Subject: Deep survey submarine for one ship

We equip survey vessels, and one customer working on deep pipelines needs an unmanned, untethered submarine that maps the seabed. We need one vehicle this year and plan no series.

It must work in sea water to 3,000 m, cruise at 3 to 6 knots, and run for 24 hours at 3 knots with its instruments on. It carries up to 300 kg of instruments, among them an imaging sonar that looks out to starboard and sonars that look down. The ship's charger gives 150 V DC at 50 A and must refill it within 10 hours. Everything running at 6 knots may draw 10 kW.

It travels in a 20-foot container, 5.89 m long inside, with a door 2.34 m wide and 2.28 m high. On board it stands on a flat deck between posts 1.5 m apart, and the crane takes 6 t. The tow line may pull 17.7 kN straight ahead or 8.8 kN sideways.

If it floods, goes silent or loses its supply, it must come up by itself, without a command. On the surface the crew must be able to find it and get hold of a line without putting anyone in the water. While it hangs from the crane or stands on deck, nothing heavy may fall off it, even with the power off.

The builder is a plate-work and machining firm that buys in what it can't make. It can't weld and drill a frame longer than 2 m true in one setting, and steel forming dies are out of the question for one vehicle. We have EUR 2.6 million with instruments, of which no more than EUR 60,000 may go into tools and moulds.

Please send us a layout and tell us plainly where it falls short.

The designer's answer:

## What 3,000 m and one crane ask for

- Pressure: 1,025 × 9.81 × 3,000 = 30.2 MPa.
- Lift: I allow 5,300 kg. Two lifting points then take 5,300 × 9.81 / 2 = 26 kN each, at rest and evenly shared.
- Flow at 6 knots (3.09 m/s): ½ × 1,025 × 3.09² = 4.9 kPa.
- Propeller: I estimate 180 N m at 315 rpm for 6 knots, which is 5.9 kW. At 3 knots an eighth of that is enough, 0.74 kW.

## Keep the sea out of everything, or of very little?

| Choice | Option | Sized at the limits | Verdict |
|---|---|---|---|
| Hull | One dry hull, 1,270 across | At 210 MPa its 7075 wall is 99 mm: 3.1 t for 3 m, without ends | Loses: over half the crane's limit |
| | Flooded hull with small dry housings | 380 bore, 35 wall | Chosen |
| Section | Round, 1,270 | 1.27 m² | Loses |
| | Square, corners of 320 | 1.52 m², and a flat belly to stand on | Chosen |
| Batteries | Dry, in the same tube | Twelve modules of 440 in a row: 5.3 m of tube, or 2.6 m of bay two high | Loses |
| | In oil at sea pressure | Four tubs in two stacks: 1.38 m of bay | Chosen |
| Propeller drive | Small fast motor and gearbox | About 3,600 rpm at 10:1, churning in oil | Loses |
| | Direct torque motor | 250 N m at up to 360 rpm | Chosen |

The four fins stand in an X. Centred, their tips at radius 822 lie inside the hull's square, so the vehicle stands on its belly. An upright cross would put one fin through the deck.

## Three frames that fit the welding table

The 2 m limit splits the hull into three weldments; the longest, the middle one, is 1,580. Each has two 20 mm girders 520 apart and a ring at each joint. Twenty-four M12 bolts and two 16 mm dowels close each joint. If a third of the mass hangs 0.8 m beyond a joint, that is 14 kN m, or about 2 kN on each of the six top bolts.

Both lifting points sit in the middle section. A crossbeam 90 × 100 spans 516 and has a 36 hole in its middle: 26,000 × 516 / 4 / 90,000 mm³ = 37 MPa. The post is weakest at its 27 mm thread relief: 26,000 / 573 = 45 MPa. Both can bear twice that when the ship heaves: 6061-T6 yields at about 240 MPa, 316 at 205. That is for upright slings; leaning ones also bend the post, so their least length, or a spreader, must be worked out before the first lift. What bolts between the girders is 2 short at each end and shimmed to the gap as measured, because welded frames pull.

The tow rod is 70 across. Pulled sideways at 348 from its plate, it would see 8,800 × 348 / 33,700 = 91 MPa at the weld. Two gussets move the rod's worst place to their tips, where it sees 57 MPa.

## Dry housings and wet batteries

Three 7075 tubes hold the electronics that must stay dry. At the bore the hoop stress is 2 × 30.2 × 225² / (225² − 190²) = 210 MPa. The tubes rest on acetal saddles under sprung bands, which follow them as they shrink.

Each battery pack has three 50 V modules in series for the 150 V motor. Four packs hold 12 × 50 × 95 = 57 kWh. Syntactic foam of 520 kg/m³ fills much of the remaining room.

## Thrust and steering

The motor turns the shaft directly, in oil held slightly above sea pressure, so the shaft seal sees almost no difference. At 6 knots it needs 180 of its 250 N m. A pair of 7011 bearings takes the thrust, about 5,900 × 0.65 / 3.09 = 1.2 kN.

A fin of 0.24 m² at stall makes about 4.9 kPa × 0.24 = 1.2 kN. I estimate that it acts about 77 behind the stock, so the torque is about 90 N m. The servo gives 1.25 × 160 × 0.7 = 140 N m at peak, the reducer is rated 137 and the drive 130. The stock runs in two bushes of its own, and a loose tongue drives it, so blade bending stays out of the gearing.

Going astern, the force moves to about 220 behind the stock. The drives hold the fins only to about 4 knots that way.

## Coming up without being asked

An electromagnet holds a steel weight of 700 × 440 × 50, about 120 kg, only while it is fed. Dropping it gives 105 kg of lift. A flooded housing takes on at most 90 kg (88 l). The safety board cuts the magnet on a leak or a silent computer; a cut lead does the same, so does a dead supply once the standby battery is flat, and a pressure switch opens at about 3,300 m. Out of the water two spring bolts carry the weight, 4.4 kN each at 2 g with a metre of water on it.

At the bow, a bolt cutter frees a float on a 20 m line. Strobe, beacons and transponder have their own batteries.

## Making one of each

| Pieces | Material | Process, and what it asks |
|---|---|---|
| Girders, plates, shims | 5052 | Laser; the girders are drilled in jigs after welding |
| Frame rings | 5052 | Routed from plate, with rebates for the skins |
| Crossbeams, battery and payload rails, straight straps | 6061 | Sawn from bar |
| Skins of the parallel body | 5052, 4 mm | Laser and rolls: one radius, no tool |
| Ten tail panels, nose cap | ASA, 3.7 mm | Formed over tools: two quarter shapes serve all ten panels |
| Tail cone | 5052 | Spun |
| Motor, hub and fin-drive cases | 6061 | Turned, anodised |
| Propeller shaft, fin output shafts, stocks | Stainless 316 | Turned; running seats ground on the shafts |
| Propeller; its cap | A356; zinc | Sand cast; turned. The cap is the anode |
| Fin blades | ASA | Routed from slab |
| Fin horns, mast | PA12 | Sintered, no tool |
| Housings; saddles | 7075; acetal | Turned; routed |
| Battery tubs | Stainless 316 | Laser, bent, welded; rim faced afterwards |

At depth ASA shrinks about 0.36 per cent more than the frame. The tail panels and the cap therefore slide under flat screw heads in 11 mm holes, but for a few close ones in the aft and bottom panels.

Motors, reducers, bearings, seals, cells, foam, connectors and instruments are bought.

## Cables, assembly and service

The main power cable to the tail runs to port and the data cable to starboard, through ways cut in the foam. Oil-filled hoses feed the fin drives. No cable crosses a moving joint. Each duty on the housings has a plug with its own shell and key.

Weld, drill and paint the frames. Fit weight, packs and housings, then the stern drive and the nose instruments. Join the sections, lay the cables, add foam, fins and skins, fit the propeller, and trim in a tank. The main housing lifts out through the deck.

## Check against the brief

| Target | Verdict |
|---|---|
| 3,000 m | To be tested: 210 MPa in the tubes, 1.25 × 30.2 × (191 / 77)² = 230 MPa in their blank caps. The stress at the socket caps' holes has still to be worked out |
| 6 knots within 10 kW | To be tested: 5.9 / 0.85 + 0.75 for the rest = 7.7 kW |
| 24 h at 3 knots | To be tested: (0.74 / 0.85 + 0.75) × 24 = 39 of 57 kWh |
| Recharge in 10 h | To be tested: 57 / (7.5 × 0.94) = 8.1 h, before the slower end of the charge. A lithium-ion module of 50 V has 14 cells, which reach 4.2 V each when full, so three need 3 × 14 × 4.2 = 176 V, and 150 V would leave them part full. A converter that steps up and down therefore stands on deck between the charger and the vehicle, and goes with it; I allow 6 per cent for its losses. All that the packs feed bears 200 V |
| 300 kg of instruments | Directions met: the imaging sonar looks through a starboard window, multibeam and profiler look down. Strength met: about 1.5 kN on each of four M10 rail bolts at 2 g, where an A4-70 bolt's clamping holds about 2.5 kN by friction. Buoyancy missed: it is balanced for the 98 kg now on the plate, so heavier sets need their own foam, whose room in the hull and weight on the crane have still to be worked out |
| Container | Met: 5.57 of 5.89 m with the tow eye, at most 1.36 of 2.34 m wide, 1.58 m high with the aerial, 1.68 of 2.28 m on its bearers |
| 1.5 m between posts | Met: 1.36 m with the fins hard over |
| Crane, 6 t | Met once drained: 5.3 t. Only 0.7 t is left for water still in the hull, so it must be raised slowly. A load cell for the hook goes with the vehicle, and its contact in the crane's stop circuit stops the hoist at 6 t. To be tested: the draining, timed at a quay before the first voyage |
| Tow | To be tested: 57 MPa in the rod, sideways; the bow plate's bending is not worked out, and must be before the first tow |
| Comes up by itself; line to hand | To be tested. The line is missed if the payload housing floods or, with the supply lost, its standby battery is flat by then: the radio, the modem's supply and the cutter's relay all hang on both, so the float stays in. The cutter needs a second trigger outside the housing, with its own battery |
| Nothing falls on deck | Missed while it hangs on the crew's memory: they must let the bolts spring in as the slings go on, and with the bolts left out and the power off the weight falls. A gate must bar the aft shackle until both are in; how their knobs hold it shut has to be worked out. Left in, the bolts would hold the weight at depth, so a switch in each blocks the propeller until it is out |
| Frames under 2 m | Met: 1.58 m |
| Price and tooling | Not costed: quotes for the bought parts and the panel tools are needed before release. No piece needs a steel forming die. Shared panel tools, rolled skins, sintered horns and the sand-cast propeller keep the tooling small |

Weak spots that remain:

- The packs and two of the three housings come out only when the sections are parted.
- The trim plates cover only about 34 kg in water, so the foam must match the weighed vehicle. I aim at 0.4 per cent light.
- I expect about 2 degrees of list to starboard at rest, to be taken out in the tank with weight moved to port.
- Hard over, a lower fin's tip reaches 45 mm below the belly, so the fins must be centred before the vehicle is set down. A dead drive can't do that, so the vehicle stands on two oak bearers 100 mm thick, 140 wide and 1,700 long, which go with it, joined by two crosspieces. They run lengthwise under both joint rings and the drop weight's edges, from 150 to 290 each side of the middle: the belly skin can't carry the hull, and a bolt pulled on deck must not let the weight fall.
- The flat front of the nose cap relies on water getting in behind it. Whether the gaps round the tow rod and the bow panel let in enough is still to be worked out.

The model below leaves out the deck gear: the bearers, the hook's load cell and the charger's converter. The vehicle itself still lacks three things:

1. Before release, for the crew's safety: the gate on the aft shackle.
2. Once a heavier set of instruments is chosen: its foam.
3. Before release, for the line: the cutter's second trigger.

design.py (build123d, millimetres) builds the pieces and their assembly, and ends with product, the parts list, where each made piece names the folder of its shop programs. Part 1 of 6:

FILE: design.py
"""A free-flooding survey submarine with one propeller and four fins in an X.

Hull coordinates: x forward from the tip of the propeller cap, y to port, z up from the centreline.
"""

import math
from functools import cache
from typing import NamedTuple

from build123d import *


# ---------------------------------------------------------------- hull lines
HALF, CORNER = 635, 320  # the parallel body: half width and corner radius
SKIN = 4  # aluminium skins
WALL = 3.7  # fairings as formed
SEAM = 1  # a panel ends this far short of its seam
EDGE_BREAK = 0.3  # on the cut edges of the aluminium skins, the tail cone's rim and the joints' bands with their drains, before they are painted
X_STERN, R_STERN = 172, 81
X_CONE, R_CONE = 540, 211
X_PANEL = 1690  # ring seam of the tail
X_FULL = 2365  # the tail reaches the full section
X_JOINTS = (2445, 4025)
X_MID = sum(X_JOINTS) / 2
X_CAP, X_NOSE, NOSE_EDGE = 5170, 5470, 315
CORNER_SLOPE = 0.37  # the tail's four corners rise a little faster than its flats
Z_FLANK, Z_SEAM = 204, -110  # level seams of the tail and of the parallel body
DECK_HALF, BATTEN = 262, 50  # the deck panels, and the strip between them
VENT_X, VENT_D = (660, 1160), 12  # on the tail's back
PORT_X, PORT_Z, PORT_SIZE = 2075, 33, (150, 72)  # oval flood port
HATCH_X, HATCH_HALF, HATCH_Z = 4950, 165, 100  # bow panel over the recovery float
CLEAT_X, CLEAT_SCREWS, CLEAT, CLEAT_RAMP, CLEAT_SLOPE = 5030, 80, (40, 300), 15, 30
EDGE_STRIP = (25, 310, 3)  # along both ends of the bow panel
WINDOW = [(4125, -60), (4415, -60), (4415, 152), (4125, 258)]
WINDOW_RIM, WINDOW_SHEET = 22, 3
SWITCH_AT, SWITCH_D, SWITCH_SCREWS = (4570, 15), 120, 44
LIFT_OFFSET, LIFT_SLOT, SLING_SLOT = 615, (190, 130), (220, 25)  # lifting points, each way from the middle; a narrow slot runs inward from each
LATCH_OFFSET = 690
ARRAY_L, ARRAY_TILT, ARRAY_ARC = 860, 25, 20  # a recess in each bilge for a side-scan array: its length, and degrees round the corner to its middle and across it

# ---------------------------------------------------------------- frames
BAND, RING_T, RING_FLANGE, RING_RIM, RING_DEPTH, BOLT_INSET = 45, 80, 22, 22, 80, 50  # joint rings
LAND = SKIN + 0.1  # depth of the rebate that the skins lie in
FRAME_T, PANEL_RING_DEPTH, PANEL_RING_Z, BOW_RING_DEPTH = 60, 55, 490, 60
X_BOW_RING = X_CAP - FRAME_T / 2
PLATE = 20
BAY = 260  # half the width between the girders
SHIM = 2  # what is bolted between welded plates ends this far short of each; its shims are cut from sheet as thick as the gap measures
GIRDER_OUT = BAY + PLATE
GIRDER_Z = HALF - RING_RIM - 0.1
STRAP_W, STRAP_T, STRAP_ROW = 60, 10, 17  # butt straps behind the seams; screws each side of a seam
DECK_Z = HALF - LAND - STRAP_T
DECK_RAIL_Y, DECK_ROWS = (232, 312), (245, 293)
X_BULKHEAD, BULKHEAD_BORE = 1022, 310
X_BOW_PLATE, BOW_PLATE_W, BOW_PLATE_Z = 5180, 980, (-450, 260)
BEAM_W, BEAM_H, BEAM_Z = 90, 100, 440
RAIL_W, RAIL_H, RAIL_L = 25, 30, 1400
RELEASE_BEAM, RELEASE_Z = (120, 20), -525
WEIGHT, WEIGHT_PINS, GUIDE_PIN = (700, 440, 50), 150, (16, 100)
ARMATURE, ARMATURE_SCREW = (70, 12), 30  # the ground plate that the magnet holds the weight by
KEEPER, KEEPER_PIN, KEEPER_SCREWS, KEEPER_OUTLET = (100, 60, 32), 20, (76, 40), 75  # spring bolts that carry the weight out of the water; the cable leaves this far behind the nose
LUG, LUG_HOLE, LUG_GAP, KEEPER_PLAY = (50, 20), 22, 3, 0.5  # the magnet lifts the weight off the keepers by their play
DEPTH_SWITCH_Y, DEPTH_SWITCH = -95, (16, 70)
DECK_SOCKET, SOCKET_NECK, KNOBS = (68, 0), 26, [(70, -32), (70, 32)]  # outward from a lifting post: the socket stands at the forward one, the keepers' knobs at the aft one
SOCKET_BRACKET, SOCKET_BRACKET_X, SOCKET_BRACKET_T, BRACKET_BOLTS = (82, 128), 10, 12, [(28, -50), (28, 50)]
BEACON_AT, BEACON_Z, BEACON_HOLE, BRACKET = (2125, -307), 575, 110, (100, 105, 12)
BEACON_R, COLLAR = 36, (44, 45, 3)  # the collar's radius, height and floor
TOW_Z, TOW_R, TOW_TIP_R, TOW_SPIGOT_R, GUSSET = 25, 35, 30, 20, (128, 120, 12)
LINE_X, FLOAT_ROD_Z, FLOAT_ROD_D, FLOAT_W = 5265, 200, 25, 158
CUTTER, STUD_END, CUTTER_LEAD_Z = (13, 50), 18, 165  # radius and length of the bolt cutter that frees the float
CUTTER_FOOT, EJECTOR = (20, 16), (4, 38, 400, 24)  # the spring that stands on it: wire, outside, free length and coils; it pushes 350 N as drawn

# ---------------------------------------------------------------- buoyancy
FOAM_DENSITY = 0.52e-3  # g/mm3: glass microspheres in epoxy, which come cast to size from a maker of deep-sea buoyancy
FOAM_INSET, TAIL_FOAM_INSET, FOAM_GAP = 17, 19, 0.2
FOAM_PLAY, PAD = 6, (100, 30)  # a block between the girders is this much narrower than the bay; glue or rubber pads keep it in place
JOINT_FOAM_PLAY, JOINT_TAPER, TONGUE_IN = 4, 15, 14  # at the section joints: round the side blocks and between them; the centre block's lead-in, and how far its tongues lie between the girders' ends
STERN_FOAM_X = (200, 505)
BILGE_SLAB = 345  # under each stack of packs, beside the drop weight
TIE_Z, TAIL_TIE_Z, TIE_LAND, TIE_POCKET, PEG = 440, 120, 100, 32, 40
MID_SLAB, NOSE_SLAB, SONAR_SLABS = 157, 147, 3
MID_SLABS = [X_MID + MID_SLAB * k for k in range(-4, 5)]
NOSE_SLABS = [X_JOINTS[1] + RING_T + 3 + NOSE_SLAB * (k + 0.5) for k in range(7)]
TAIL_SLABS = dict(zip("ABCDEFG", [(1198, 153), (1351, 153), (1504, 153), (1722, 160), (1882, 160), (2042, 160), (2202, 160)]))  # aft face, thickness
BOW_SLABS = {"A": (5200, 130), "B": (5330, 80)}
CHANNEL = (70, 50)  # cable ways along both girders
CHANNEL_Z = 215

# ---------------------------------------------------------------- propeller and its drive
PROP_R, PROP_RAKE, PROP_BLADES, PROP_PHASE = 378, 0.004, 5, 34
PROP_PITCH = (480, 690)  # at the root and at the tip: 6 knots at 315 rpm and 180 N m
PROP_ROWS = [(100, 5, 53), (160, 6, 52), (220, 5, 46.5), (280, 2.5, 38), (330, -1, 27), (362, -1, 15)]  # radius, trailing and leading edge in degrees
PROP_X, PROP_EDGE, PROP_ROOT, PROP_FILLET = 65, 3, 18, 6
BOSS_R, BOSS_X = 60, (58, 162)  # a cylinder between the cap and the rope guard
CAP_SCREW_R, CAP_SCREW_X = 42, 36
SEAT_R, JOURNAL_R, SHAFT_R = 25, 27.5, 32.5
KEY, KEY_SINK, KEY_HUB = (14, 9), 5.5, 3.8  # DIN 6885 A
PROP_KEY, ROTOR_KEY = (111, (90, *KEY)), (910, (56, *KEY))  # station and size
TUBE_R, TUBE_BORE_R, TUBE_END_R, TUBE_X, TUBE_BOLT_R = 65, 35, 63, (215, 790), 53
BEARING_R, BEARING_W, THRUST_X = 45, 18, 822  # a pair of 7011
STERN_BEARING, STERN_BEARING_X = (60, 85, 13), 226  # 61912: it passes over the seals' track
SEAL_HOUSING_X, FACE_SEAL_X, FACE_SEAL_R, LIP_SEAL_X = 176, (BOSS_X[1], 192, 202), 39, 206
GUARD_X = (148, 165)
HUB_X, HUB_WEB_X, HUB_R, HUB_BORE_R, HUB_FLAT, HUB_BOLT_R = (512, 780), (600, 630), 218, 180, 200, 199
CONE_ROW_X, PANEL_ROW_X, HUB_ROW, HAND_HOLE = 526, 556, (-105, 0, 105), 90
BELL_T, SPIGOT, HOSE_R, HOSE_ANGLE, BULKHEAD_HOSE_R = 22, 14, 167, 33.5, 225
MOTOR_X, MOTOR_R, STATOR_R, STACK_X, WINDING = (802, 1000), 150, 135, (852, 962), 22
MOTOR_BOLT_R, MOTOR_FOOT_R, FOOT_BOLT_R = 142.5, 200, 180
ROTOR_R, ROTOR_BORE_R, CARRIER_X = 104, 85, (881, 940)
RETAINER_T, RESOLVER_X, RESOLVER_R = 8, (962, 982), (15, 26, 40)
MOTOR_PORT_R = 95

# ---------------------------------------------------------------- fins and their drives; z runs out along the stock
X_STOCK, FIN_RANGE, FIN_RATIO = 697, 25, 160
FIN_TURNS = (45, 135, 225, 315)
FIN_ROOT, FIN_SHOULDER, FIN_TIP, FIN_TIP_ANGLE = 140, 785, 39, 72
FIN_TE, FIN_TE_SWEEP, FIN_LE, FIN_LE_SWEEP = 365, 0.02, 752, 0.34  # stations of the edges at the shoulder
FIN_THICK, FIN_TE_T, FIN_GAP, FIN_ROOT_GAP = 0.125, 3, 3, 6
KNUCKLE_Z, KNUCKLE_R, LUG_R, LUG_BACK, HORN_TOP, HORN_LIP = (303, 473), 35, 36.5, 39, 517, 24
ROOT_STRIP_HALF, ROOT_STRIP_X = 43, 920
ROUTED_R = 5.5
STOCK_R, STOCK_END_R, STOCK_TOP, PIN_Z, PIN = 20, 12.5, 585, (350, 430), (10, 60)
BUSH_R, BUSH_L, BUSH_FLANGE, BUSH_PLAY = 24, 36, (29, 2.5), 0.25  # knurled outside; the bore closes in its printed seat, and again at depth
LIMITER = (4.25, 5.5, 8.5, 11.7, 1.5)  # radii of bore, sleeve and flange; the sleeve is 0.3 short of the horn's foot; the flange's thickness
TONGUE, TONGUE_Z = 16, (228, 244)
TONGUE_PLAY, TONGUE_ROOT = 0.1, 10  # in the output shaft's slot: 0.3 degrees at the fin; the radius in which its flats run out
WELL_R = 9.5  # round each screw in the horn's foot
DRIVE_R, DRIVE_Z, DRIVE_FLANGE_R, DRIVE_BOLT_R, NECK_R = 66, (68, 76, 212, 224), 83, 74, 43
CAP_BOLT_R, DRIVE_PORT_Z, DRIVE_SOCKET = 60.5, 122, (10.5, 2.5, 7.5)  # the socket's head, its height and its stem: it lies within the case's round
SPLINE_R, SPLINE_Z, SPLINE_BOLT_R, CUP_R, CUP_Z, CUP_BOSS, CUP_BOLT_R = 55, (147, 161), 50, 40.3, 184.8, (13, 26, 6.8), 20  # size 32 cup set
WAVE_HUB, WAVE_KEY = (7, 15.7, 140.8), (16, 5, 5)
SERVO_R, SERVO_Z, SERVO_WINDING = (20, 24.9, 25.5, 35), (107, 125), 5  # frameless motor 70 x 18
SERVO_WALL = 3
OUTPUT_R, OUTPUT_COLLAR_R, OUTPUT_BEARING, ENCODER_Z, ENCODER_R = 25, 29, (40, 192, 205), (186, 192), (33, 34, 45)
TRACK_R, TRACK_Z, SLOTTED_R = 24, (207, 223), 22  # the output shaft steps down from its bearing to its seals, and again to its slot
REAR_BEARING_Z, FRONT_BEARING_Z, MOUNT_Z, WAVE_WASHER = 90, 131.5, 137, 1.4  # the front bearing locates the rotor; the rear one slides on its washer
DRIVER_Z, DRIVER_R, DRIVER_SCREW_R, DRIVER_LAND_R, BOARD_T = 88, (19, 52), 23.5, 28, 1.6
DRIVER_PLUGS = [(0, 46), (0, -46), (-24, 39), (-43, -13)]  # supply, motor, encoder, Hall sensors

# ---------------------------------------------------------------- batteries, housings and payload
PACK_OFFSET, PACK_Z = 385, (-289, 39)  # each pack slides out through the ring beside it
TUB, TUB_T, TUB_BEND = (560, 460, 262), 3, 4
RIM, RIM_T, RIM_STOCK, LID_T = (610, 516), 8, 10, 8  # the rim is faced and grooved after welding
LID_SEAL, LID_CORD = (566, 466, 12), 3.5  # the middle line of its O-ring
LID_TOP = RIM_T + LID_T
LID_SCREWS = [(x, y) for x in (-190, 0, 190) for y in (-246, 246)] + [(x, y) for x in (-293, 293) for y in (-110, 110)]
PACK_BOLTS, PACK_HOLE, PACK_WASHER = [(-280, -246), (280, 246)], 13, 22  # wide holes take up the error of the welded bay
LID_PORTS = {"plug": (235, 150), "compensator": (-80, 0), "fill": (235, -160), "bleed": (-235, 190), "burst": (200, 0)}  # their stems end flush with the lid, and trap no air
PACK_COMPENSATOR = (200, 32)  # a dive on a full charge takes 1.8 l of its 3
MODULE, MODULE_PITCH, MODULE_POSTS, POST_H = (180, 440, 228), 184, (80, 130), 6
MONITOR, SAFETY, SAFETY_Z, SAFETY_POSTS = (90, 140), (160, 100), 540, (148, 88)
PACK_SWITCH, PACK_PROBE, PACK_PROBE_X = (90, 140, 20), (40, 12, 4), 20
MONITOR_SUPPLY, MONITOR_ENABLE, MONITOR_ROW = (36, 0), (36, -25), 58
SAFETY_SUPPLY, SAFETY_ROW, SAFETY_PITCH = (50, 40), -40, 17
SAFETY_PLUGS = {name: (k - 3.5) * SAFETY_PITCH for k, name in enumerate(("charge", "tail", "release", "deck", "probe", "nose", "packs", "drive"))}
HOUSING_R, HOUSING_BORE_R, HOUSING_L, SEAL_BORE_R = 225, 190, 860, 191
LID_FLANGE, BLANK_SPIGOT, SOCKET_SPIGOT, LID_BOLT_R, CORD, GROOVES = 45, 32, 55, 208, 5.33, (-10, -23)  # for 3000 m
LID_SCREW = 70  # it holds a cap until both rings have left the bore
LOCATOR, LOCATOR_GAP = (20, 80), 1  # pins in both girders stand before a housing's caps: it can't slide, but lifts straight out
BOW_STOP, BOW_STOPS = (20, 35), [(-70, 230), (70, 230)]  # in the bow plate, for the payload housing's closed end
EARTH_AT = (35, 45)  # a housing's bonding strap ends on the port girder, this far beyond its socket cap and above its axis
VALVE_AT, PROBE_AT, PROBE, CAP_ANODE_Y, CAP_ANODE = (-150, -60), (0, -178), (8, 10), 100, (50, 12)
MAIN_HOUSING, DRIVE_HOUSING, PAYLOAD_HOUSING = (2755, 350), (2295, -240), (5120, 325)  # x of the closed end of the tube, z of the axis
SADDLE_T, SADDLE_H, SADDLE_OFFSET, SADDLE_BOLTS = 40, 258, 340, (-70, -190)
SADDLE_X = {MAIN_HOUSING: (X_MID - SADDLE_OFFSET, X_MID + SADDLE_OFFSET), DRIVE_HOUSING: (1790, 2250), PAYLOAD_HOUSING: (4380, 4810)}
BAND_T, BAND_BEND, BAND_DROP, BAND_GAP, BAND_BOLT, SADDLE_SLOT = 3, 3, 8, 3, 245, (178, -220)
BAND_SCREW, DISCS, DISC_HEIGHT = 35, 9, 1  # disc springs under each head follow the tube, which shrinks by 1 at depth
SOCKETS = [(x, y) for y in (100, 20) for x in (-120, -40, 40, 120)] + [(0, 150)]
RACK_Y, RACK_T, RACK_HALF, RACK_END, RACK_SIDE, RACK_FOOT, RACK_BOLTS = -60, 5, 158, 70, 44, (120, 80), (80, -115)
UNITS = {"computer": (200, 200, 110), "switch": (100, 110, 45), "converter": (100, 110, 45), "standby": (200, 60, 110), "radio": (200, 110, 45), "controller": (220, 330, 95),
         "fin converter": (200, 110, 60), "shunt": (100, 40, 35), "contactor": (66, 66, 75), "precharge": (66, 66, 45),
         "breakers": (200, 50, 40), "insulation": (100, 40, 35), "relay": (100, 40, 35)}  # fmt: skip
EAR = 10
MAIN_UNITS = {"computer": [(0, 180)], "switch": [(-75, 350)], "converter": [(75, 350)], "standby": [(0, 450)], "insulation": [(0, 630)], "contactor": [(-70, 700), (70, 700)]}
DRIVE_UNITS = {"controller": [(0, 255)], "breakers": [(0, 450)], "fin converter": [(0, 540)], "shunt": [(0, 630)], "precharge": [(-70, 700)], "contactor": [(70, 700)]}
PAYLOAD_UNITS = {kind: MAIN_UNITS[kind] for kind in ("computer", "switch", "converter", "standby")} | {"radio": [(0, 540)], "relay": [(0, 630)]}
PAYLOAD_X, PAYLOAD_L, PAYLOAD_BAR, PAYLOAD_Z, PAYLOAD_PITCH = 4480, 700, 40, -360, 50
NAV_Z = PAYLOAD_Z + PAYLOAD_BAR / 2
INS, PROFILER = (4290, 120, 430, 285), (4630, 140, 460, 285)  # x, radius, length, and how far it hangs below the plate
FLANGE_W, FLANGE_T, NAV_CABLE_HOLE = 25, 15, (4790, 160)
SONAR, SONAR_AT, SONAR_TILT, CHEEK_T, SONAR_BOLTS = (300, 160, 380), (4270, -492, 150), 15, 12, 110  # the whole of its array looks through the window
STOP_PLUG_AT = (-320, 40)  # in the forward cheek; the stop switch's lead has slack to lift the skin and reach it
MULTIBEAM, MULTIBEAM_X, MULTIBEAM_Z = (130, 440, 85), 4990, -628
ARRAY, ARRAY_SUNK, ARRAY_PAD, ARRAY_NOTCH = (970, 100, 25), 12, (50, 24), (90, 250)  # it is screwed to the belly skin by a pad at each end, and comes away with it
T_SLOT, T_NUT = (8, 14.5, 8, 7), (7.7, 13, 4, 6)  # DIN 650 size 8 and DIN 508 M6: widths and heights of neck and foot; one pad has sliding nuts, which take up the error of the array's length
OBSTACLE, OBSTACLE_Z = (220, 110, 120), -270
PROBES = {"depth": (4460, -160), "water": (4460, 160)}
JUNCTION, TAIL_JUNCTION, NOSE_JUNCTION = (180, 110, 70), (1210, 110), (4460, -100)
COMPENSATOR, TAIL_COMPENSATORS, NOSE_COMPENSATOR = (220, 55), [(1220, 130), (1220, -10)], (4705, -30)
ANODE, TRIM, TRIM_PITCH = (150, 60, 22), (340, 200, 40), 200
TRIM_SLEEVE = (6.5, 10, 16, 22, 3)  # radii of bore, sleeve and flange, its length and the flange's thickness: the bolts tighten on steel, not on lead
ANODES = {"tail": [(1260, -170)], "middle": [(X_MID, -370), (X_MID, -120), (X_MID, 500)], "nose": [(4700, -190)]}
GIRDER_TRIM = [(4280, -500), (4635, -500)]  # both nose girders are tapped here; the weights go to port, against the sonar and its bay
BOW_TRIM = [(85, -115, 0), (85, -400, 0), *[(y, z, 90) for y in (-385, 385) for z in (-272, 82)]]  # the last figure turns the weight; the first seat is spare
TRIM_PLATE, TRIM_Y, TRIM_STUD, TRIM_STUD_IN = (90, 130, 10), 165, 105, 22  # four studs under the deck panels take seven plates each: 34 kg in water, in steps of 1.2
TRIM_STACKS = (1, 2, 1, 2)  # aft and forward, starboard and port

# ---------------------------------------------------------------- foredeck
MAST_X, MAST, MAST_WALL, MAST_FOOT, MAST_SCREWS, WHIP_X = 4720, (290, 62, 220), 4, (250, 104, 5), (170, 84), -62
FITTINGS = {"dome": (4520, 165), "modem": (4525, -160), "transponder": (4790, -298), "strobe": (4870, 125), "beacon": (4955, 288), "vent": (5020, -292)}
WIRED = {"dome": 57, "modem": 80}  # radii; these stand on the deck plate, and the skin lifts off over them
GUARD_Y, GUARD_D, GUARD_R, GUARD_H, GUARD_LEG, GUARD_SLOPE = 250, 14, 42, 165, 50, 55
GUARD_FEET, GUARD_FOOT, GUARD_SCREW = (4400, 4750, 5070), (60, 32, 5), 21

# ---------------------------------------------------------------- standard parts; screws take thread locker, but for those of the anodes and housings, which must conduct, and of the skins, which have a dry patch
PITCH = {3: 0.5, 4: 0.7, 5: 0.8, 6: 1, 8: 1.25, 10: 1.5, 12: 1.75, 16: 2, 20: 2.5, 24: 3}
CLEARANCE = {3: 3.4, 4: 4.5, 5: 5.5, 6: 6.6, 8: 9, 10: 11, 12: 13.5, 16: 17.5}
HEAD = {3: 5.5, 5: 8.5, 6: 10, 8: 13, 10: 16, 12: 18}
HEX_KEY = {3: 2.5, 5: 4, 6: 5, 8: 6, 10: 8, 12: 10}
SUNK_KEY = {5: 3, 6: 4, 10: 6, 12: 8}
SUNK_HEAD = {5: 11.2, 6: 11, 10: 22.4, 12: 26.88}  # ISO 10642; the skins' M6 are DIN 965, whose head leaves a land in them
BUTTON_HEAD = {5: 9.5, 10: 17.5}
PANEL_SHRINK, PANEL_HOLE, PANEL_HEAD, PANEL_PLAY = 0.0036, 11, (16, 1.8), 0.05  # at depth ASA shrinks that much more than its frame, so the tail's panels slide under flat heads
CAP_SLEEVE, CAP_LAND = (8, 7), 6.8  # so does the nose cap, whose screws stand on sleeves: its ring lies this deep, and leaves it 3 a side to shrink
FINE, STEM = 1.5, 14  # pitch and length of the stems of subsea fittings
BACKSHELL_L = 32

# ---------------------------------------------------------------- fits
SLIP, FIT, EASY = 0.01, 0.025, 0.075  # off the radius of a stock in its blade, of a spigot or a bonded seat, and of a large one in a milled bore
TIGHT, SNUG = 0.01, 0.005  # on the radius of a seat that a bearing ring or a seal is pressed to, and of a k5 journal under 18
PIN_TIGHT = 0.03  # a dowel's hole is reamed this much under size

UP = (Align.CENTER, Align.CENTER, Align.MIN)
DOWN = (Align.CENTER, Align.CENTER, Align.MAX)
SIDES = (-1, 1)  # starboard, port
FLIP = Rot(0, 180, 0)


# ================================================================ places and holes
def facing(point, normal, x_dir=None):
    return (Plane(point, x_dir, normal) if x_dir else Plane(point, z_dir=normal)).location


def station(x):
    """A cross section: its x is to port, its y up, its z forward."""
    return Plane.YZ.offset(x).location


def on_face(points, z, way=1):
    return [facing((x, y, z), (0, 0, way), (1, 0, 0)) for x, y in points]


def on_circle(r, angles, z, way=1):
    return on_face([(r * math.cos(math.radians(a)), r * math.sin(math.radians(a))) for a in angles], z, way)


def evenly(count, start=0):
    return [start + 360 * k / count for k in range(count)]


def spread(first, last, count):
    return [first + (last - first) * k / (count - 1) for k in range(count)]


def corners(length, width):
    return [(i * length / 2, j * width / 2) for i in SIDES for j in SIDES]


def on_girder(side, points, y=GIRDER_OUT, way=1):
    """Places on a girder's side, facing outboard (way 1) or inboard."""
    return [facing((x, side * y, z), (0, side * way, 0), (1, 0, 0)) for x, z in points]


def raised(places, by):
    return [place * Pos(0, 0, by) for place in places]


def within(frames, places):
    return [frame * place for frame in frames for place in places]


def local(frame, places):
    return within([frame.inverse()], places)


class Holes(NamedTuple):
    """Like holes. Each place lies in a mouth, with its z out of the work."""

    places: list
    d: float
    depth: float
    tap: float = 0
    pitch: float = 0
    thread: float = 0
    sink: float = 0
    ream: bool = False


def clear(places, size, depth):
    return Holes(places, CLEARANCE[size], depth + 1)


def sunk(places, size, depth):
    return Holes(places, CLEARANCE[size], depth + 1, sink=SUNK_HEAD[size])


def tapped(places, size, thread, pitch=None):
    """Blind, drilled three pitches deeper than the thread."""
    pitch = pitch or PITCH[size]
    return Holes(places, round(size - pitch, 2), thread + 3 * pitch, size, pitch, thread)


def tapped_through(places, size, depth, pitch=None):
    return tapped(places, size, depth + 2 * (pitch or PITCH[size]), pitch)


def drill(*groups):
    """Cuts the holes out of the part that is being built."""
    for holes in groups:
        r = holes.d / 2
        wall = [(holes.sink / 2 + 1.5, 1.5), (r, r - holes.sink / 2)] if holes.sink else [(r, 1.5)]
        if holes.tap:
            wall = [(holes.tap / 2, 1.5), (holes.tap / 2, -holes.thread), (r, -holes.thread)]
        cutter = Solid.revolve(outline([(0, 1.5), *wall, (r, -holes.depth), (0, -holes.depth)], Plane.XZ), 360, Axis.Z)
        with Locations(*holes.places):
            add(cutter, mode=Mode.SUBTRACT)


# ================================================================ sketches
def outline(points, plane=Plane.XY):
    return Face(Wire.make_polygon([plane.from_local_coords(p) for p in points]))


def broken(points, size=0.5):
    """A turned profile, given anticlockwise in (r, z), with a lead-in chamfer on each outside corner."""
    out = []
    for before, here, after in zip(points[-1:] + points, points, points[1:] + points[:1]):
        a, b = Vector(before) - Vector(here), Vector(after) - Vector(here)
        c = min(size, a.length / 2.5, b.length / 2.5)
        sharp = here[0] > 0 and b.cross(a).Z > 0 and a.get_angle(b) < 115
        out += [tuple(Vector(here) + v.normalized() * c)[:2] for v in (a, b)] if sharp else [here]
    return out


def lathe(points, grooves=(), size=0.5):
    """Revolves a profile into the part that is being built; a groove is (from z, to z, radius of its floor)."""
    revolve(outline(broken(points, size), Plane.XZ), Axis.Z)
    for z0, z1, r in grooves:
        revolve(outline([(r, z0), (r + 8, z0), (r + 8, z1), (r, z1)], Plane.XZ), Axis.Z, mode=Mode.SUBTRACT)


def sleeve(r0, r1, z0, z1):
    return [(r0, z0), (r1, z0), (r1, z1), (r0, z1)]


def o_groove(z, bore_r, cord):
    """For an O-ring whose middle lies at z: squeezed by a fifth."""
    return z - 0.675 * cord, z + 0.675 * cord, bore_r - 0.8 * cord


def lead_in(bore_r, z, way, cord):
    """A cone of 20 degrees at the mouth of a bore, wider than the O-ring that enters; the bore runs that way from z. In the order of an anticlockwise profile."""
    return [(bore_r, z + way * 0.8 * cord), (bore_r + 0.3 * cord, z)][::way]


# ================================================================ the hull's surface
CONE_SLOPE = (R_CONE - R_STERN) / (X_CONE - X_STERN)
ROOT2 = math.sqrt(2)


def cone(x):
    return R_STERN + CONE_SLOPE * (x - X_STERN)


def faired(x, start, slope, end):
    """Height and slope of a line from the cone's rim that runs through an arc into the parallel body."""
    angle = math.atan(slope)
    radius = (X_FULL - X_CONE - (end - start) / slope) / math.tan(angle / 2)
    back = max(X_FULL - x, 0)
    if back > radius * math.sin(angle):
        return start + slope * (x - X_CONE), slope
    rise = math.sqrt(radius**2 - back**2)
    return end - radius + rise, back / rise


def diagonal(x, inset=0):
    """From the centreline to the middle of a corner, that far under the surface."""
    d, slope = faired(x, R_CONE + 0.6, CORNER_SLOPE, ROOT2 * (HALF - CORNER) + CORNER)
    return d - inset * math.hypot(1, slope)


def section(x, inset=0):
    """Half width and corner radius at x, that far under the surface."""
    if x > X_NOSE - NOSE_EDGE:
        drop = NOSE_EDGE - math.sqrt((NOSE_EDGE - inset) ** 2 - (x - X_NOSE + NOSE_EDGE) ** 2)
        return HALF - drop, CORNER - drop
    half, slope = faired(x, R_CONE, CONE_SLOPE, HALF)
    half -= inset * math.hypot(1, slope)
    return half, min((ROOT2 * half - diagonal(x, inset)) / (ROOT2 - 1), half - 0.5)


def square(half, corner, z=0):
    face = outline([(-half, -half), (half, -half), (half, half), (-half, half)], Plane.XY.offset(z))
    return face.fillet_2d(corner, face.vertices())


def girth(x, inset=0):
    """Along the surface from the middle of a side to the middle of a corner."""
    half, corner = section(x, inset)
    return half - corner + corner * math.pi / 4


def skin_point(x, s, inset=0):
    """On the top quarter, s along the girth to port."""
    half, corner = section(x, inset)
    flat = half - corner
    angle = max(abs(s) - flat, 0) / corner
    return Vector(x, math.copysign(min(abs(s), flat) + corner * math.sin(angle), s), flat + corner * math.cos(angle))


def on_skin(x, s):
    point = skin_point(x, s)
    along, across = skin_point(x + 0.5, s) - skin_point(x - 0.5, s), skin_point(x, s + 0.5) - skin_point(x, s - 0.5)
    return facing(point, along.cross(across), along)


QUARTERS = TOP, STARBOARD, BOTTOM, PORT = [Rot(turn, 0, 0) for turn in (0, 90, 180, 270)]


def skin_row(x, girths, quarters=QUARTERS):
    return within(quarters, [on_skin(x, s) for s in girths])


def both(*values):
    return [side * v for v in values for side in SIDES]


# Screws of the skins, by what they screw into
LAND_ROW = BAND + 18
RING_ROW = [*both(160, 372), girth(X_MID)]
BOW_ROW = [*both(210, 410), girth(X_MID)]
BILGE_ROW = [*both(360, 460), girth(X_MID)]  # the nose cap's flat heads keep off the belly that the hull lies on
AFT_STRAP_X, SHOULDER_STRAP_X, FLANK_STRAP_X = (950, 1650), (1732, 2355), (1732, 2355)
MID_STRAP_X = (X_JOINTS[0] + RING_T + 2, X_JOINTS[1] - RING_T - 2)
NOSE_STRAP_X = (X_JOINTS[1] + RING_T + 2, X_BOW_RING - 2)
HALF_TURNS = [Pos(X_MID, 0, 0) * Rot(0, 0, turn) * Pos(-X_MID, 0, 0) for turn in (0, 180)]  # the middle section is alike end for end


def corner_screws(stations):
    """Both sides of the seam between the top and the starboard quarter."""
    return [place for x in stations for place in (on_skin(x, STRAP_ROW - girth(x)), STARBOARD * on_skin(x, girth(x) - STRAP_ROW))]


def seam_screws(stations, z, side=-1, rows=SIDES):
    return [(PORT if side > 0 else STARBOARD) * on_skin(x, -side * (z + row * STRAP_ROW)) for x in stations for row in rows]


HUB_SCREWS = skin_row(PANEL_ROW_X, HUB_ROW)
CONE_SCREWS = [Rot(turn + math.degrees(s / R_CONE), 0, 0) * facing((CONE_ROW_X, 0, cone(CONE_ROW_X)), (-CONE_SLOPE, 0, 1)) for turn in evenly(4) for s in HUB_ROW]
PANEL_RING_SCREWS = [place for row in both(STRAP_ROW) for place in skin_row(X_PANEL + row, spread(*both(400), 7))]
TAIL_RING_SCREWS = skin_row(X_JOINTS[0] - LAND_ROW, spread(*both(480), 9), [TOP, STARBOARD, PORT]) + skin_row(X_JOINTS[0] - LAND_ROW, both(360, 480), [BOTTOM])
KEEL_SCREWS = skin_row(X_JOINTS[0] - LAND_ROW, [0], [BOTTOM])  # sunk: no head stands proud where the hull lies on the deck
MIDDLE_RING_SCREWS = skin_row(X_JOINTS[0] + LAND_ROW, RING_ROW)
NOSE_RING_SCREWS = skin_row(X_JOINTS[1] + LAND_ROW, RING_ROW)
BOW_RING_SCREWS = skin_row(X_CAP - STRAP_ROW, BOW_ROW)
NOSE_CAP_SCREWS = skin_row(X_CAP + STRAP_ROW, BOW_ROW, [TOP, STARBOARD, PORT]) + skin_row(X_CAP + STRAP_ROW, BILGE_ROW, [BOTTOM])
AFT_STRAP_SCREWS = corner_screws(spread(1010, 1635, 6))
SHOULDER_STRAP_SCREWS = corner_screws(spread(1755, 2255, 5))
FLANK_STRAP_SCREWS = {side: seam_screws(spread(1750, 2325, 6), Z_FLANK, side, [-1]) for side in SIDES}  # the upper panel only lies on this strap
MID_STRAP_SCREWS = seam_screws(spread(X_MID - 520, X_MID + 520, 5), Z_SEAM)
NOSE_STRAP_SCREWS = {side: seam_screws(spread(4240, 5020, 4), Z_SEAM, side) for side in SIDES}
DECK_RAIL_SCREWS = on_face([(X_MID + x, -DECK_ROWS[0]) for x in (0, *both(55, 440, 680))] + [(X_MID + x, -DECK_ROWS[1]) for x in both(180, 520)], HALF)
ARRAY_PLACE = STARBOARD * on_skin(X_MID, CORNER - HALF - CORNER * math.radians(ARRAY_TILT))
ARRAY_POINTS = [(s * (ARRAY[0] - ARRAY_PAD[0]) / 2 + x, 0) for s in SIDES for x in both(ARRAY_PAD[0] / 4)]
ARRAY_TAPPED, ARRAY_SLIDING = ARRAY_POINTS[:2], ARRAY_POINTS[2:]
ARRAY_SCREWS = within([ARRAY_PLACE], on_face(ARRAY_POINTS, 0))
SKIN_SCREWS = [
    *CONE_SCREWS, *KEEL_SCREWS, *NOSE_RING_SCREWS, *BOW_RING_SCREWS, *within(HALF_TURNS, MIDDLE_RING_SCREWS + MID_STRAP_SCREWS + DECK_RAIL_SCREWS + ARRAY_SCREWS),
    *[place for side in SIDES for place in NOSE_STRAP_SCREWS[side]],
]  # fmt: skip
PANEL_SCREWS = [
    *HUB_SCREWS, *PANEL_RING_SCREWS, *TAIL_RING_SCREWS, *within(QUARTERS, AFT_STRAP_SCREWS + SHOULDER_STRAP_SCREWS),
    *[place for side in SIDES for place in FLANK_STRAP_SCREWS[side]],
]  # fmt: skip
SKIN_THREAD = 14


def own_screws(screws, x0, x1, keep, frame=TOP):
    """Those of the panel between two stations; keep tells by y and z which are its own."""
    return [p for p in local(frame, screws) if x0 < p.position.X < x1 and keep(p.position.Y, p.position.Z)]


def skin_holes(x0, x1, keep):
    return sunk(own_screws(SKIN_SCREWS, x0, x1, keep), 6, SKIN + 1)


def panel_holes(x0, x1, keep, frame=TOP, located=0):
    """They are spread from the panel's middle by as much as it shrinks. Those less than located from its middle are close holes, which place the straps."""
    screws = [(p, p.position.X - (x0 + x1) / 2) for p in raised(own_screws(PANEL_SCREWS, x0, x1, keep, frame), 1)]
    wide = Holes([Pos(PANEL_SHRINK * off, 0) * p for p, off in screws if abs(off) >= located], PANEL_HOLE, SKIN + 3)
    return [wide, clear([p for p, off in screws if abs(off) < located], 6, SKIN + 2)] if located else [wide]


def land_holes(frame, screws):
    return tapped(local(frame, raised(screws, -LAND)), 6, SKIN_THREAD)


def strap_holes(screws, frame=TOP, past=2):
    return tapped_through(local(frame, raised(screws, -LAND)), 6, STRAP_T + past)


def quarter_curve(x, inset, past=-SEAM):
    """The top quarter of a section as one curve, which runs that far past the middle of both corners."""
    end = girth(x, inset) + past
    points = [skin_point(x, s, inset) for s in spread(-end, end, 25)]
    ways = [(skin_point(x, s + 0.01, inset) - skin_point(x, s - 0.01, inset)).normalized() * (end / 12) for s in (-end, end)]
    return Edge.make_spline(points, ways, parameters=list(range(25)), scale=False)


@cache
def quarter_shell(x0, x1):
    wires = []
    for x in spread(x0, x1, 13):
        outer, inner = quarter_curve(x, 0), quarter_curve(x, WALL)
        wires.append(Wire([outer, Edge.make_line(outer @ 1, inner @ 1), inner, Edge.make_line(inner @ 0, outer @ 0)]))
    return Solid.make_loft(wires)


AFT_PANEL_X, FORE_PANEL_X = (X_CONE + SEAM, X_PANEL - SEAM), (X_PANEL + SEAM, X_JOINTS[0] - BAND - SEAM)
NOTCH_X, NOTCH_HALF = ROOT_STRIP_X + 2 * SEAM, ROOT_STRIP_HALF + SEAM
AFT_PANEL_HOLES = panel_holes(*AFT_PANEL_X, lambda y, z: z > abs(y), located=60)
VENTED_PANEL_HOLES = [*AFT_PANEL_HOLES, Holes([on_skin(x, 0) for x in VENT_X], VENT_D, SKIN + 2)]  # under the tail they are drains
TOP_PANEL_HOLES = panel_holes(*FORE_PANEL_X, lambda y, z: z > abs(y))
BOTTOM_PANEL_HOLES = [
    *panel_holes(*FORE_PANEL_X, lambda y, z: z > abs(y), BOTTOM), sunk(local(BOTTOM, KEEL_SCREWS), 6, SKIN + 1),
    Holes([on_skin(2300, s) for s in (-150, 0, 150)], 25, 12),  # drains
]  # fmt: skip


def side_panel_holes(side, upper):
    return panel_holes(*FORE_PANEL_X, lambda y, z: z > abs(y) and (-side * y > Z_FLANK) == upper, PORT if side > 0 else STARBOARD)


def make_aft_panel(holes):
    with BuildPart() as panel:
        add(quarter_shell(*AFT_PANEL_X))
        for turn in both(45):  # notches for the fins' root strips
            with BuildSketch(Plane(Rot(turn, 0, 0))):
                with Locations((NOTCH_X - 250, 0)):
                    RectangleRounded(500, 2 * NOTCH_HALF, ROUTED_R)
            extrude(amount=HALF, mode=Mode.SUBTRACT)
        drill(*holes)
    return panel.part


def make_top_panel():
    with BuildPart() as panel:
        add(quarter_shell(*FORE_PANEL_X))
        with Locations(BEACON_AT):
            Cylinder(BEACON_HOLE / 2, 2 * HALF, align=UP, mode=Mode.SUBTRACT)
        drill(*TOP_PANEL_HOLES)
    return panel.part


def make_bottom_panel():
    with BuildPart() as panel:
        add(quarter_shell(*FORE_PANEL_X))
        drill(*BOTTOM_PANEL_HOLES)
    return panel.part


def make_side_panel(side, upper):
    """Built as a top quarter; rolled onto its side, its y lies upright."""
    with BuildPart() as panel:
        add(quarter_shell(*FORE_PANEL_X))
        way = 1 if upper else -1
        split(bisect_by=Plane((0, -side * (Z_FLANK + way * SEAM), 0), z_dir=(0, -side * way, 0)))
        if not upper:
            with BuildSketch():
                with Locations((PORT_X, -side * PORT_Z)):
                    SlotOverall(*PORT_SIZE)
            extrude(amount=2 * HALF, mode=Mode.SUBTRACT)
        drill(*side_panel_holes(side, upper))
    return panel.part


CONE_WALL = SKIN * math.hypot(1, CONE_SLOPE)
CONE_HOLE_R = 44
GUARD_ANGLES = evenly(3, 30)
CONE_HOLES = [sunk(local(station(0), CONE_SCREWS), 6, SKIN + 1), clear(on_circle(TUBE_BOLT_R, GUARD_ANGLES, X_STERN, -1), 5, SKIN)]
CONE_BEND = 4


def make_tail_cone():
    rim = X_CONE - SEAM
    lip = Vector(cone(rim), rim) + Vector(-1, CONE_SLOPE).normalized() * SKIN
    with BuildPart() as shell:
        with BuildSketch(Plane.XZ) as wall:
            Polygon((CONE_HOLE_R, X_STERN), (R_STERN, X_STERN), (cone(rim), rim), (lip.X, lip.Y),
                    (cone(X_STERN + SKIN) - CONE_WALL, X_STERN + SKIN), (CONE_HOLE_R, X_STERN + SKIN), align=None)  # fmt: skip
            fillet([v for v in wall.vertices() if abs(v.X - R_STERN) < 0.01], CONE_BEND + SKIN)
            fillet([v for v in wall.vertices() if abs(v.Y - X_STERN - SKIN) < 0.01 and CONE_HOLE_R + 1 < v.X < R_STERN - 1.5], CONE_BEND)
            chamfer(wall.vertices().sort_by(Axis.Y)[-2:], EDGE_BREAK)
        revolve(axis=Axis.Z)
        drill(*CONE_HOLES)
    return shell.part


LINER_WALL, LINER_Y = 3, (545, 605)


def make_port_liner():
    """The dark well behind a flood port; the sea passes through its floor."""
    length, width = PORT_SIZE
    with BuildPart() as liner:
        with BuildSketch():
            SlotOverall(length + 16, width + 16)
        extrude(amount=LINER_Y[1] - LINER_Y[0])
        with BuildSketch(Plane.XY.offset(LINER_WALL)):
            SlotOverall(length + 16 - 2 * LINER_WALL, width + 16 - 2 * LINER_WALL)
        extrude(amount=LINER_Y[1] - LINER_Y[0], mode=Mode.SUBTRACT)
        with GridLocations(30, 24, 4, 2):
            Cylinder(4, 2 * LINER_WALL, align=UP, mode=Mode.SUBTRACT)
    return liner.part


MID_SKIN_X = (X_JOINTS[0] + BAND + SEAM, X_JOINTS[1] - BAND - SEAM)
NOSE_SKIN_X = (X_JOINTS[1] + BAND + SEAM, X_CAP - SEAM)
LATCHES = on_girder(-1, [(X_MID + x, Z_SEAM + STRAP_ROW) for x in both(LATCH_OFFSET)], HALF)
BELLY_DRAINS = [(X_MID + x, y) for x in both(480, 620) for y in (-60, 60)]
DRAIN_D = 40

def skin_tube(x0, x1, y, z):
    """Adds the part of the rolled skin that lies in those ranges of y and z."""
    extrude(station(x0) * (square(HALF, CORNER) - square(HALF - SKIN, CORNER - SKIN)), x1 - x0, (1, 0, 0))
    with Locations((x0, y[0], z[0])):
        Box(x1 - x0, y[1] - y[0], z[1] - z[0], align=Align.MIN, mode=Mode.INTERSECT)


def break_edges(sheet):
    """Chamfers the sheet that is being built wherever a broad face meets a cut one."""
    broad = sheet.faces().filter_by(lambda face: face.area > SKIN * face.outer_wire().length)
    cut = (sheet.faces() - broad).edges()
    chamfer([edge for edge in broad.edges() if edge in cut], EDGE_BREAK)


ACROSS, ABOVE_SEAM, BELOW_SEAM = (-HALF - 1, HALF + 1), (Z_SEAM + SEAM, HALF + 1), (-HALF - 1, Z_SEAM - SEAM)
SHOULDER_SKIN_HOLES = [skin_holes(*MID_SKIN_X, lambda y, z: y < -DECK_HALF and z > Z_SEAM), clear(LATCHES, 8, SKIN)]
BELLY_SKIN_HOLES = [skin_holes(*MID_SKIN_X, lambda y, z: z < Z_SEAM)]
DECK_PANEL_END = X_MID - BATTEN / 2 - SEAM
DECK_PANEL_HOLES = [skin_holes(MID_SKIN_X[0], DECK_PANEL_END, lambda y, z: abs(y) < DECK_HALF and z > 0)]
BATTEN_HOLES = [skin_holes(DECK_PANEL_END, X_MID + BATTEN / 2, lambda y, z: abs(y) < DECK_HALF and z > 0)]


def make_shoulder_skin():
    with BuildPart() as skin:
        skin_tube(*MID_SKIN_X, (ACROSS[0], -DECK_HALF - SEAM), ABOVE_SEAM)
        break_edges(skin)
        drill(*SHOULDER_SKIN_HOLES)
    return skin.part


def belly_openings():
    with BuildSketch() as openings:
        with Locations((X_MID, 0)):
            RectangleRounded(WEIGHT[0] + 8, WEIGHT[1] + 8, 34)
        with Locations(*BELLY_DRAINS):
            Circle(DRAIN_D / 2)
    return openings.sketch


ARRAY_CORNER = 15


def make_belly_skin():
    with BuildPart() as recess:  # its edges are square to the rolled sheet
        for z in both(3 * SKIN):
            with BuildSketch(Plane(ARRAY_PLACE * Pos(0, 0, z))):
                RectangleRounded(ARRAY_L, 2 * (CORNER + z) * math.tan(math.radians(ARRAY_ARC / 2)), ARRAY_CORNER)
        loft()
    with BuildPart() as skin:
        skin_tube(*MID_SKIN_X, ACROSS, BELOW_SEAM)
        extrude(belly_openings(), -2 * HALF, mode=Mode.SUBTRACT)
        with Locations(*HALF_TURNS):
            add(recess.part, mode=Mode.SUBTRACT)
        break_edges(skin)
        drill(*BELLY_SKIN_HOLES)
    return skin.part


def deck_panel_outline():
    with BuildSketch() as panel:
        with Locations((MID_SKIN_X[0], 0)):
            RectangleRounded(DECK_PANEL_END - MID_SKIN_X[0], 2 * (DECK_HALF - SEAM), 3, align=(Align.MIN, Align.CENTER))
        with Locations((X_MID - LIFT_OFFSET, 0)):
            RectangleRounded(*LIFT_SLOT, 20, mode=Mode.SUBTRACT)
            SlotOverall(*SLING_SLOT, align=(Align.MIN, Align.CENTER), mode=Mode.SUBTRACT)
    return panel.sketch


def make_deck_panel():
    with BuildPart() as panel:
        extrude(Pos(0, 0, HALF - SKIN) * deck_panel_outline(), SKIN)
        break_edges(panel)
        drill(*DECK_PANEL_HOLES)
    return panel.part


def batten_outline():
    with BuildSketch() as batten:
        with Locations((X_MID, 0)):
            RectangleRounded(BATTEN - 2 * SEAM, 2 * (DECK_HALF - SEAM), 3)
    return batten.sketch


def make_deck_batten():
    with BuildPart() as batten:
        extrude(Pos(0, 0, HALF - SKIN) * batten_outline(), SKIN)
        break_edges(batten)
        drill(*BATTEN_HOLES)
    return batten.part


def window_outline(grow):
    """In the hull's x and z."""
    with BuildSketch() as window:
        Polygon(*WINDOW, align=None)
        fillet(window.vertices(), 8)
        if grow:
            offset(amount=grow)
    return window.sketch


WINDOW_SCREWS = [(4120, -65), (4270, -71), (4420, -65), (4426, 50), (4422, 158), (4270, 217), (4122, 262), (4114, 100)]
SWITCH_POINTS = [(SWITCH_AT[0], SWITCH_AT[1] + z) for z in both(SWITCH_SCREWS)]
MAST_POINTS = [(MAST_X + x, y) for x, y in corners(*MAST_SCREWS)]
AERIAL_AT = (MAST_X + WHIP_X, 0)
GUARD_FOOT_PLACES = [Pos(x, side * GUARD_Y, HALF) * Rot(0, 0, turn) for side in SIDES for x, turn in zip(GUARD_FEET, (180, 180, 0))]
GUARD_POINTS = [tuple((foot * Pos(GUARD_SCREW, 0)).position)[:2] for foot in GUARD_FOOT_PLACES]
NOSE_SKIN_HOLES = [
    skin_holes(*NOSE_SKIN_X, lambda y, z: z > Z_SEAM),
    clear(on_girder(-1, WINDOW_SCREWS + SWITCH_POINTS, HALF), 5, SKIN),
    Holes(on_girder(-1, [SWITCH_AT], HALF), 25, 12),
    clear(on_face(MAST_POINTS + GUARD_POINTS, HALF), 6, SKIN),
    clear(on_face([at for name, at in FITTINGS.items() if name not in WIRED], HALF), 16, SKIN + 4),
]
CHIN_SKIN_HOLES = [skin_holes(*NOSE_SKIN_X, lambda y, z: z < Z_SEAM)]


def deck_openings():
    """For the bow panel, the wired units and the aerial's plug."""
    with BuildSketch() as openings:
        with Locations((HATCH_X - SEAM, 0)):
            RectangleRounded(400, 2 * (HATCH_HALF + SEAM), 11, align=(Align.MIN, Align.CENTER))
        for at, r in [*[(FITTINGS[name], r) for name, r in WIRED.items()], (AERIAL_AT, 13)]:
            with Locations(at):
                Circle(r + 3)
    return openings.sketch


def make_nose_skin():
    with BuildPart() as skin:
        skin_tube(*NOSE_SKIN_X, ACROSS, ABOVE_SEAM)
        extrude(deck_openings(), 2 * HALF, mode=Mode.SUBTRACT)
        extrude(Plane.XZ * window_outline(0), 2 * HALF, mode=Mode.SUBTRACT)
        break_edges(skin)
        drill(*NOSE_SKIN_HOLES)
    return skin.part


def chin_openings():  # for the Doppler log, the sub-bottom profiler and the multibeam sounder
    with BuildSketch() as openings:
        for x, r, *_ in (INS, PROFILER):
            with Locations((x, 0)):
                Circle(r + 12)
        with Locations((MULTIBEAM_X, 0)):
            RectangleRounded(MULTIBEAM[0] + 10, MULTIBEAM[1] + 10, 12)
    return openings.sketch


def make_chin_skin():
    with BuildPart() as skin:
        skin_tube(*NOSE_SKIN_X, ACROSS, BELOW_SEAM)
        extrude(chin_openings(), -2 * HALF, mode=Mode.SUBTRACT)
        break_edges(skin)
        drill(*CHIN_SKIN_HOLES)
    return skin.part


def make_window_pane():
    with BuildPart() as pane:
        extrude(window_outline(WINDOW_RIM), WINDOW_SHEET)
        with Locations(*WINDOW_SCREWS):
            Hole(3.25)
    return pane.part


def window_frame_outline():
    with BuildSketch() as frame:
        add(window_outline(WINDOW_RIM) - window_outline(0))
        with Locations(*WINDOW_SCREWS):
            Circle(CLEARANCE[5] / 2, mode=Mode.SUBTRACT)
    return frame.sketch


def make_window_frame():
    with BuildPart() as frame:
        extrude(window_frame_outline(), WINDOW_SHEET)
        break_edges(frame)
    return frame.part


def bow_body(inset):
    with BuildPart() as bow:
        extrude(station(X_CAP - 100) * square(HALF - inset, CORNER - inset), X_NOSE - inset - X_CAP + 100)
        fillet(bow.faces().sort_by(Axis.X)[-1].edges(), NOSE_EDGE - inset)
    return bow.part


SLOT_PLANE = Plane((X_NOSE, 0, HATCH_Z - 3 * SEAM), x_dir=(1, 0, -1), z_dir=(1, 0, 1))  # the bow panel's slot is cut at 45 degrees
NOSE_CAP_HOLES = [Holes(raised(NOSE_CAP_SCREWS, 1), PANEL_HOLE, SKIN + 3), Holes([facing((X_NOSE, 0, TOW_Z), (1, 0, 0))], 2 * TOW_TIP_R + 4, SKIN + 2)]


def make_nose_cap():  # parted from the nose skins where the rounding starts
    with BuildPart() as cap:
        add(bow_body(0))
        add(bow_body(WALL), mode=Mode.SUBTRACT)
        split(bisect_by=Plane.YZ.offset(X_CAP + SEAM))
        with BuildSketch(SLOT_PLANE):
            RectangleRounded(800, 2 * (HATCH_HALF + SEAM), ROUTED_R, align=(Align.MAX, Align.CENTER))
        extrude(amount=250, both=True, mode=Mode.SUBTRACT)
        drill(*NOSE_CAP_HOLES)
    return cap.part


def bow_profile(inset, x0, z0):
    """The bow's side view from a station forward and from a height up."""
    with BuildSketch() as profile:
        with Locations((X_NOSE - inset, HALF - inset)):
            Rectangle(1000, 1000, align=Align.MAX)
        fillet(profile.vertices().group_by(Axis.X)[-1].sort_by(Axis.Y)[-1], NOSE_EDGE - inset)
        with Locations((x0, z0)):
            Rectangle(1000, 1000, align=Align.MIN, mode=Mode.INTERSECT)
    return profile.sketch


FLOAT_SCREW, CLEAT_PLACES = facing((X_NOSE, 0, FLOAT_ROD_Z), (1, 0, 0)), on_face([(CLEAT_X, y) for y in both(CLEAT_SCREWS)], HALF)
HATCH_CORNER, BOW_PANEL_HOLES = 10, [clear([FLOAT_SCREW], 10, SKIN), sunk(CLEAT_PLACES, 6, SKIN)]


def make_bow_panel():
    with BuildPart() as panel:
        extrude(Plane.XZ * (bow_profile(0, HATCH_X, HATCH_Z) - bow_profile(SKIN, HATCH_X, HATCH_Z)), HATCH_HALF, both=True)
        fillet(panel.edges().filter_by(Axis.Z).group_by(Axis.X)[0] + panel.edges().filter_by(Axis.X).group_by(Axis.Z)[0], HATCH_CORNER)
        break_edges(panel)
        drill(*BOW_PANEL_HOLES)
    return panel.part


CLEAT_HOLES = [tapped_through(on_face([(x, 0) for x in both(CLEAT_SCREWS)], STRAP_T), 6, STRAP_T)]
CLEAT_TIP = -CLEAT[0] / 2 - CLEAT_RAMP
CLEAT_SECTION = [(CLEAT[0] / 2, 0), (CLEAT[0] / 2, STRAP_T), (CLEAT_TIP, STRAP_T), (CLEAT_TIP, CLEAT_RAMP * math.tan(math.radians(CLEAT_SLOPE))), (-CLEAT[0] / 2, 0)]


def make_bow_cleat():  # it lies in the deck plate's opening and keeps the panel straight; thrown forward, it rides out on its ramp
    with BuildPart() as cleat:
        extrude(outline(CLEAT_SECTION, Plane.YZ), CLEAT[1] / 2, both=True)
        drill(*CLEAT_HOLES)
    return cleat.part


FLOAT_X, FLOAT_Z, FLOAT_SLOT = X_BOW_PLATE + PLATE, HATCH_Z + 20, EJECTOR[1] + 6
FLOAT_ROD_L = X_NOSE - SKIN - FLOAT_X - CUTTER[1]
FLOAT_ROD_HOLES = [tapped(on_face([(0, 0)], 0, -1) + on_face([(0, 0)], FLOAT_ROD_L), 10, 24), Holes([facing((FLOAT_ROD_D / 2, 0, FLOAT_ROD_L - 50), (1, 0, 0))], 8, FLOAT_ROD_D + 2)]


def make_float_rod():  # tightened on the notched stud with a tommy bar; it leaves with the float
    with BuildPart() as stay:
        Cylinder(FLOAT_ROD_D / 2, FLOAT_ROD_L, align=UP)
        drill(*FLOAT_ROD_HOLES)
    return stay.part


def float_outline():
    return bow_profile(SKIN + 0.2, FLOAT_X, FLOAT_Z)


def make_recovery_float():
    with BuildPart() as block:
        extrude(float_outline(), FLOAT_W)
        with Locations((FLOAT_X, FLOAT_ROD_Z + FLOAT_SLOT / 2, FLOAT_W / 2)):  # round the bolt cutter, the rod and their spring
            Box(X_NOSE - FLOAT_X, FLOAT_ROD_Z, FLOAT_SLOT, align=(Align.MIN, Align.MAX, Align.CENTER), mode=Mode.SUBTRACT)
    return block.part


# ================================================================ butt straps
STRAP_INSET = WALL + 1.6  # a flat strap lies under a rounded corner on its two edges
AFT_STRAP = Rot(45, 0, 0) * facing((AFT_STRAP_X[0], 0, diagonal(AFT_STRAP_X[0], STRAP_INSET)), (-CORNER_SLOPE, 0, 1), (1, 0, CORNER_SLOPE))
AFT_STRAP_L = round((AFT_STRAP_X[1] - AFT_STRAP_X[0]) * math.hypot(1, CORNER_SLOPE))
AFT_STRAP_HOLES = [strap_holes(AFT_STRAP_SCREWS, AFT_STRAP)]


def side_strap(x, side):
    return facing((x, side * (HALF - LAND), Z_SEAM), (0, side, 0), (1, 0, 0))


MID_STRAP = side_strap(MID_STRAP_X[0], -1)
MID_STRAP_HOLES = [strap_holes(MID_STRAP_SCREWS, MID_STRAP), tapped_through(local(MID_STRAP, raised(LATCHES, -LAND)), 8, STRAP_T)]
NOSE_STRAP_HOLES = [strap_holes(NOSE_STRAP_SCREWS[-1], side_strap(NOSE_STRAP_X[0], -1))]


def straight_strap(length, holes):
    with BuildPart() as strap:
        Box(length, STRAP_W, STRAP_T, align=(Align.MIN, Align.CENTER, Align.MAX))
        drill(*holes)
    return strap.part


def make_aft_strap():
    return straight_strap(AFT_STRAP_L, AFT_STRAP_HOLES)


def make_middle_strap():
    return straight_strap(MID_STRAP_X[1] - MID_STRAP_X[0], MID_STRAP_HOLES)


def make_nose_strap():
    return straight_strap(NOSE_STRAP_X[1] - NOSE_STRAP_X[0], NOSE_STRAP_HOLES)


SHOULDER_STRAP, FLANK_STRAP = Rot(45, 0, 0), STARBOARD * Pos(0, Z_FLANK, 0)
SHOULDER_ARC = [(x, diagonal(x, STRAP_INSET)) for x in spread(*SHOULDER_STRAP_X, 3)]
FLANK_ARC = [(x, skin_point(x, Z_FLANK + STRAP_W / 2, WALL + 0.6).Z) for x in spread(*FLANK_STRAP_X, 3)]
SHOULDER_STRAP_HOLES = [strap_holes(SHOULDER_STRAP_SCREWS, SHOULDER_STRAP)]
FLANK_STRAP_HOLES = {-1: [strap_holes(FLANK_STRAP_SCREWS[-1], FLANK_STRAP, 4)], 1: [strap_holes(FLANK_STRAP_SCREWS[1], PORT * Pos(0, -Z_FLANK, 0), 4)]}


def rolled_strap(arc, holes):
    outer = Edge.make_three_point_arc(*arc)
    inner = [Vector(p) + (outer.arc_center - Vector(p)).normalized() * STRAP_T for p in arc]
    with BuildPart() as strap:
        with BuildSketch(Plane.XZ):
            with BuildLine():
                ThreePointArc(*arc)
                ThreePointArc(*inner)
                Line(arc[0], inner[0])
                Line(arc[2], inner[2])
            make_face()
        extrude(amount=STRAP_W / 2, both=True)
        drill(*holes)
    return strap.part


def make_shoulder_strap():
    return rolled_strap(SHOULDER_ARC, SHOULDER_STRAP_HOLES)


def make_flank_strap(side):
    return rolled_strap(FLANK_ARC, FLANK_STRAP_HOLES[side])


TAIL_RING, MIDDLE_RING, NOSE_RING = station(X_JOINTS[0]) * FLIP, station(X_JOINTS[0]), station(X_JOINTS[1])
BOLT_FLAT, BOLT_R = HALF - CORNER, CORNER - BOLT_INSET
QUARTER_BOLTS = [(s, HALF - BOLT_INSET) for s in both(65, 195)] + [(s * (BOLT_FLAT + BOLT_R * math.sin(math.pi / 8)), BOLT_FLAT + BOLT_R * math.cos(math.pi / 8)) for s in SIDES]
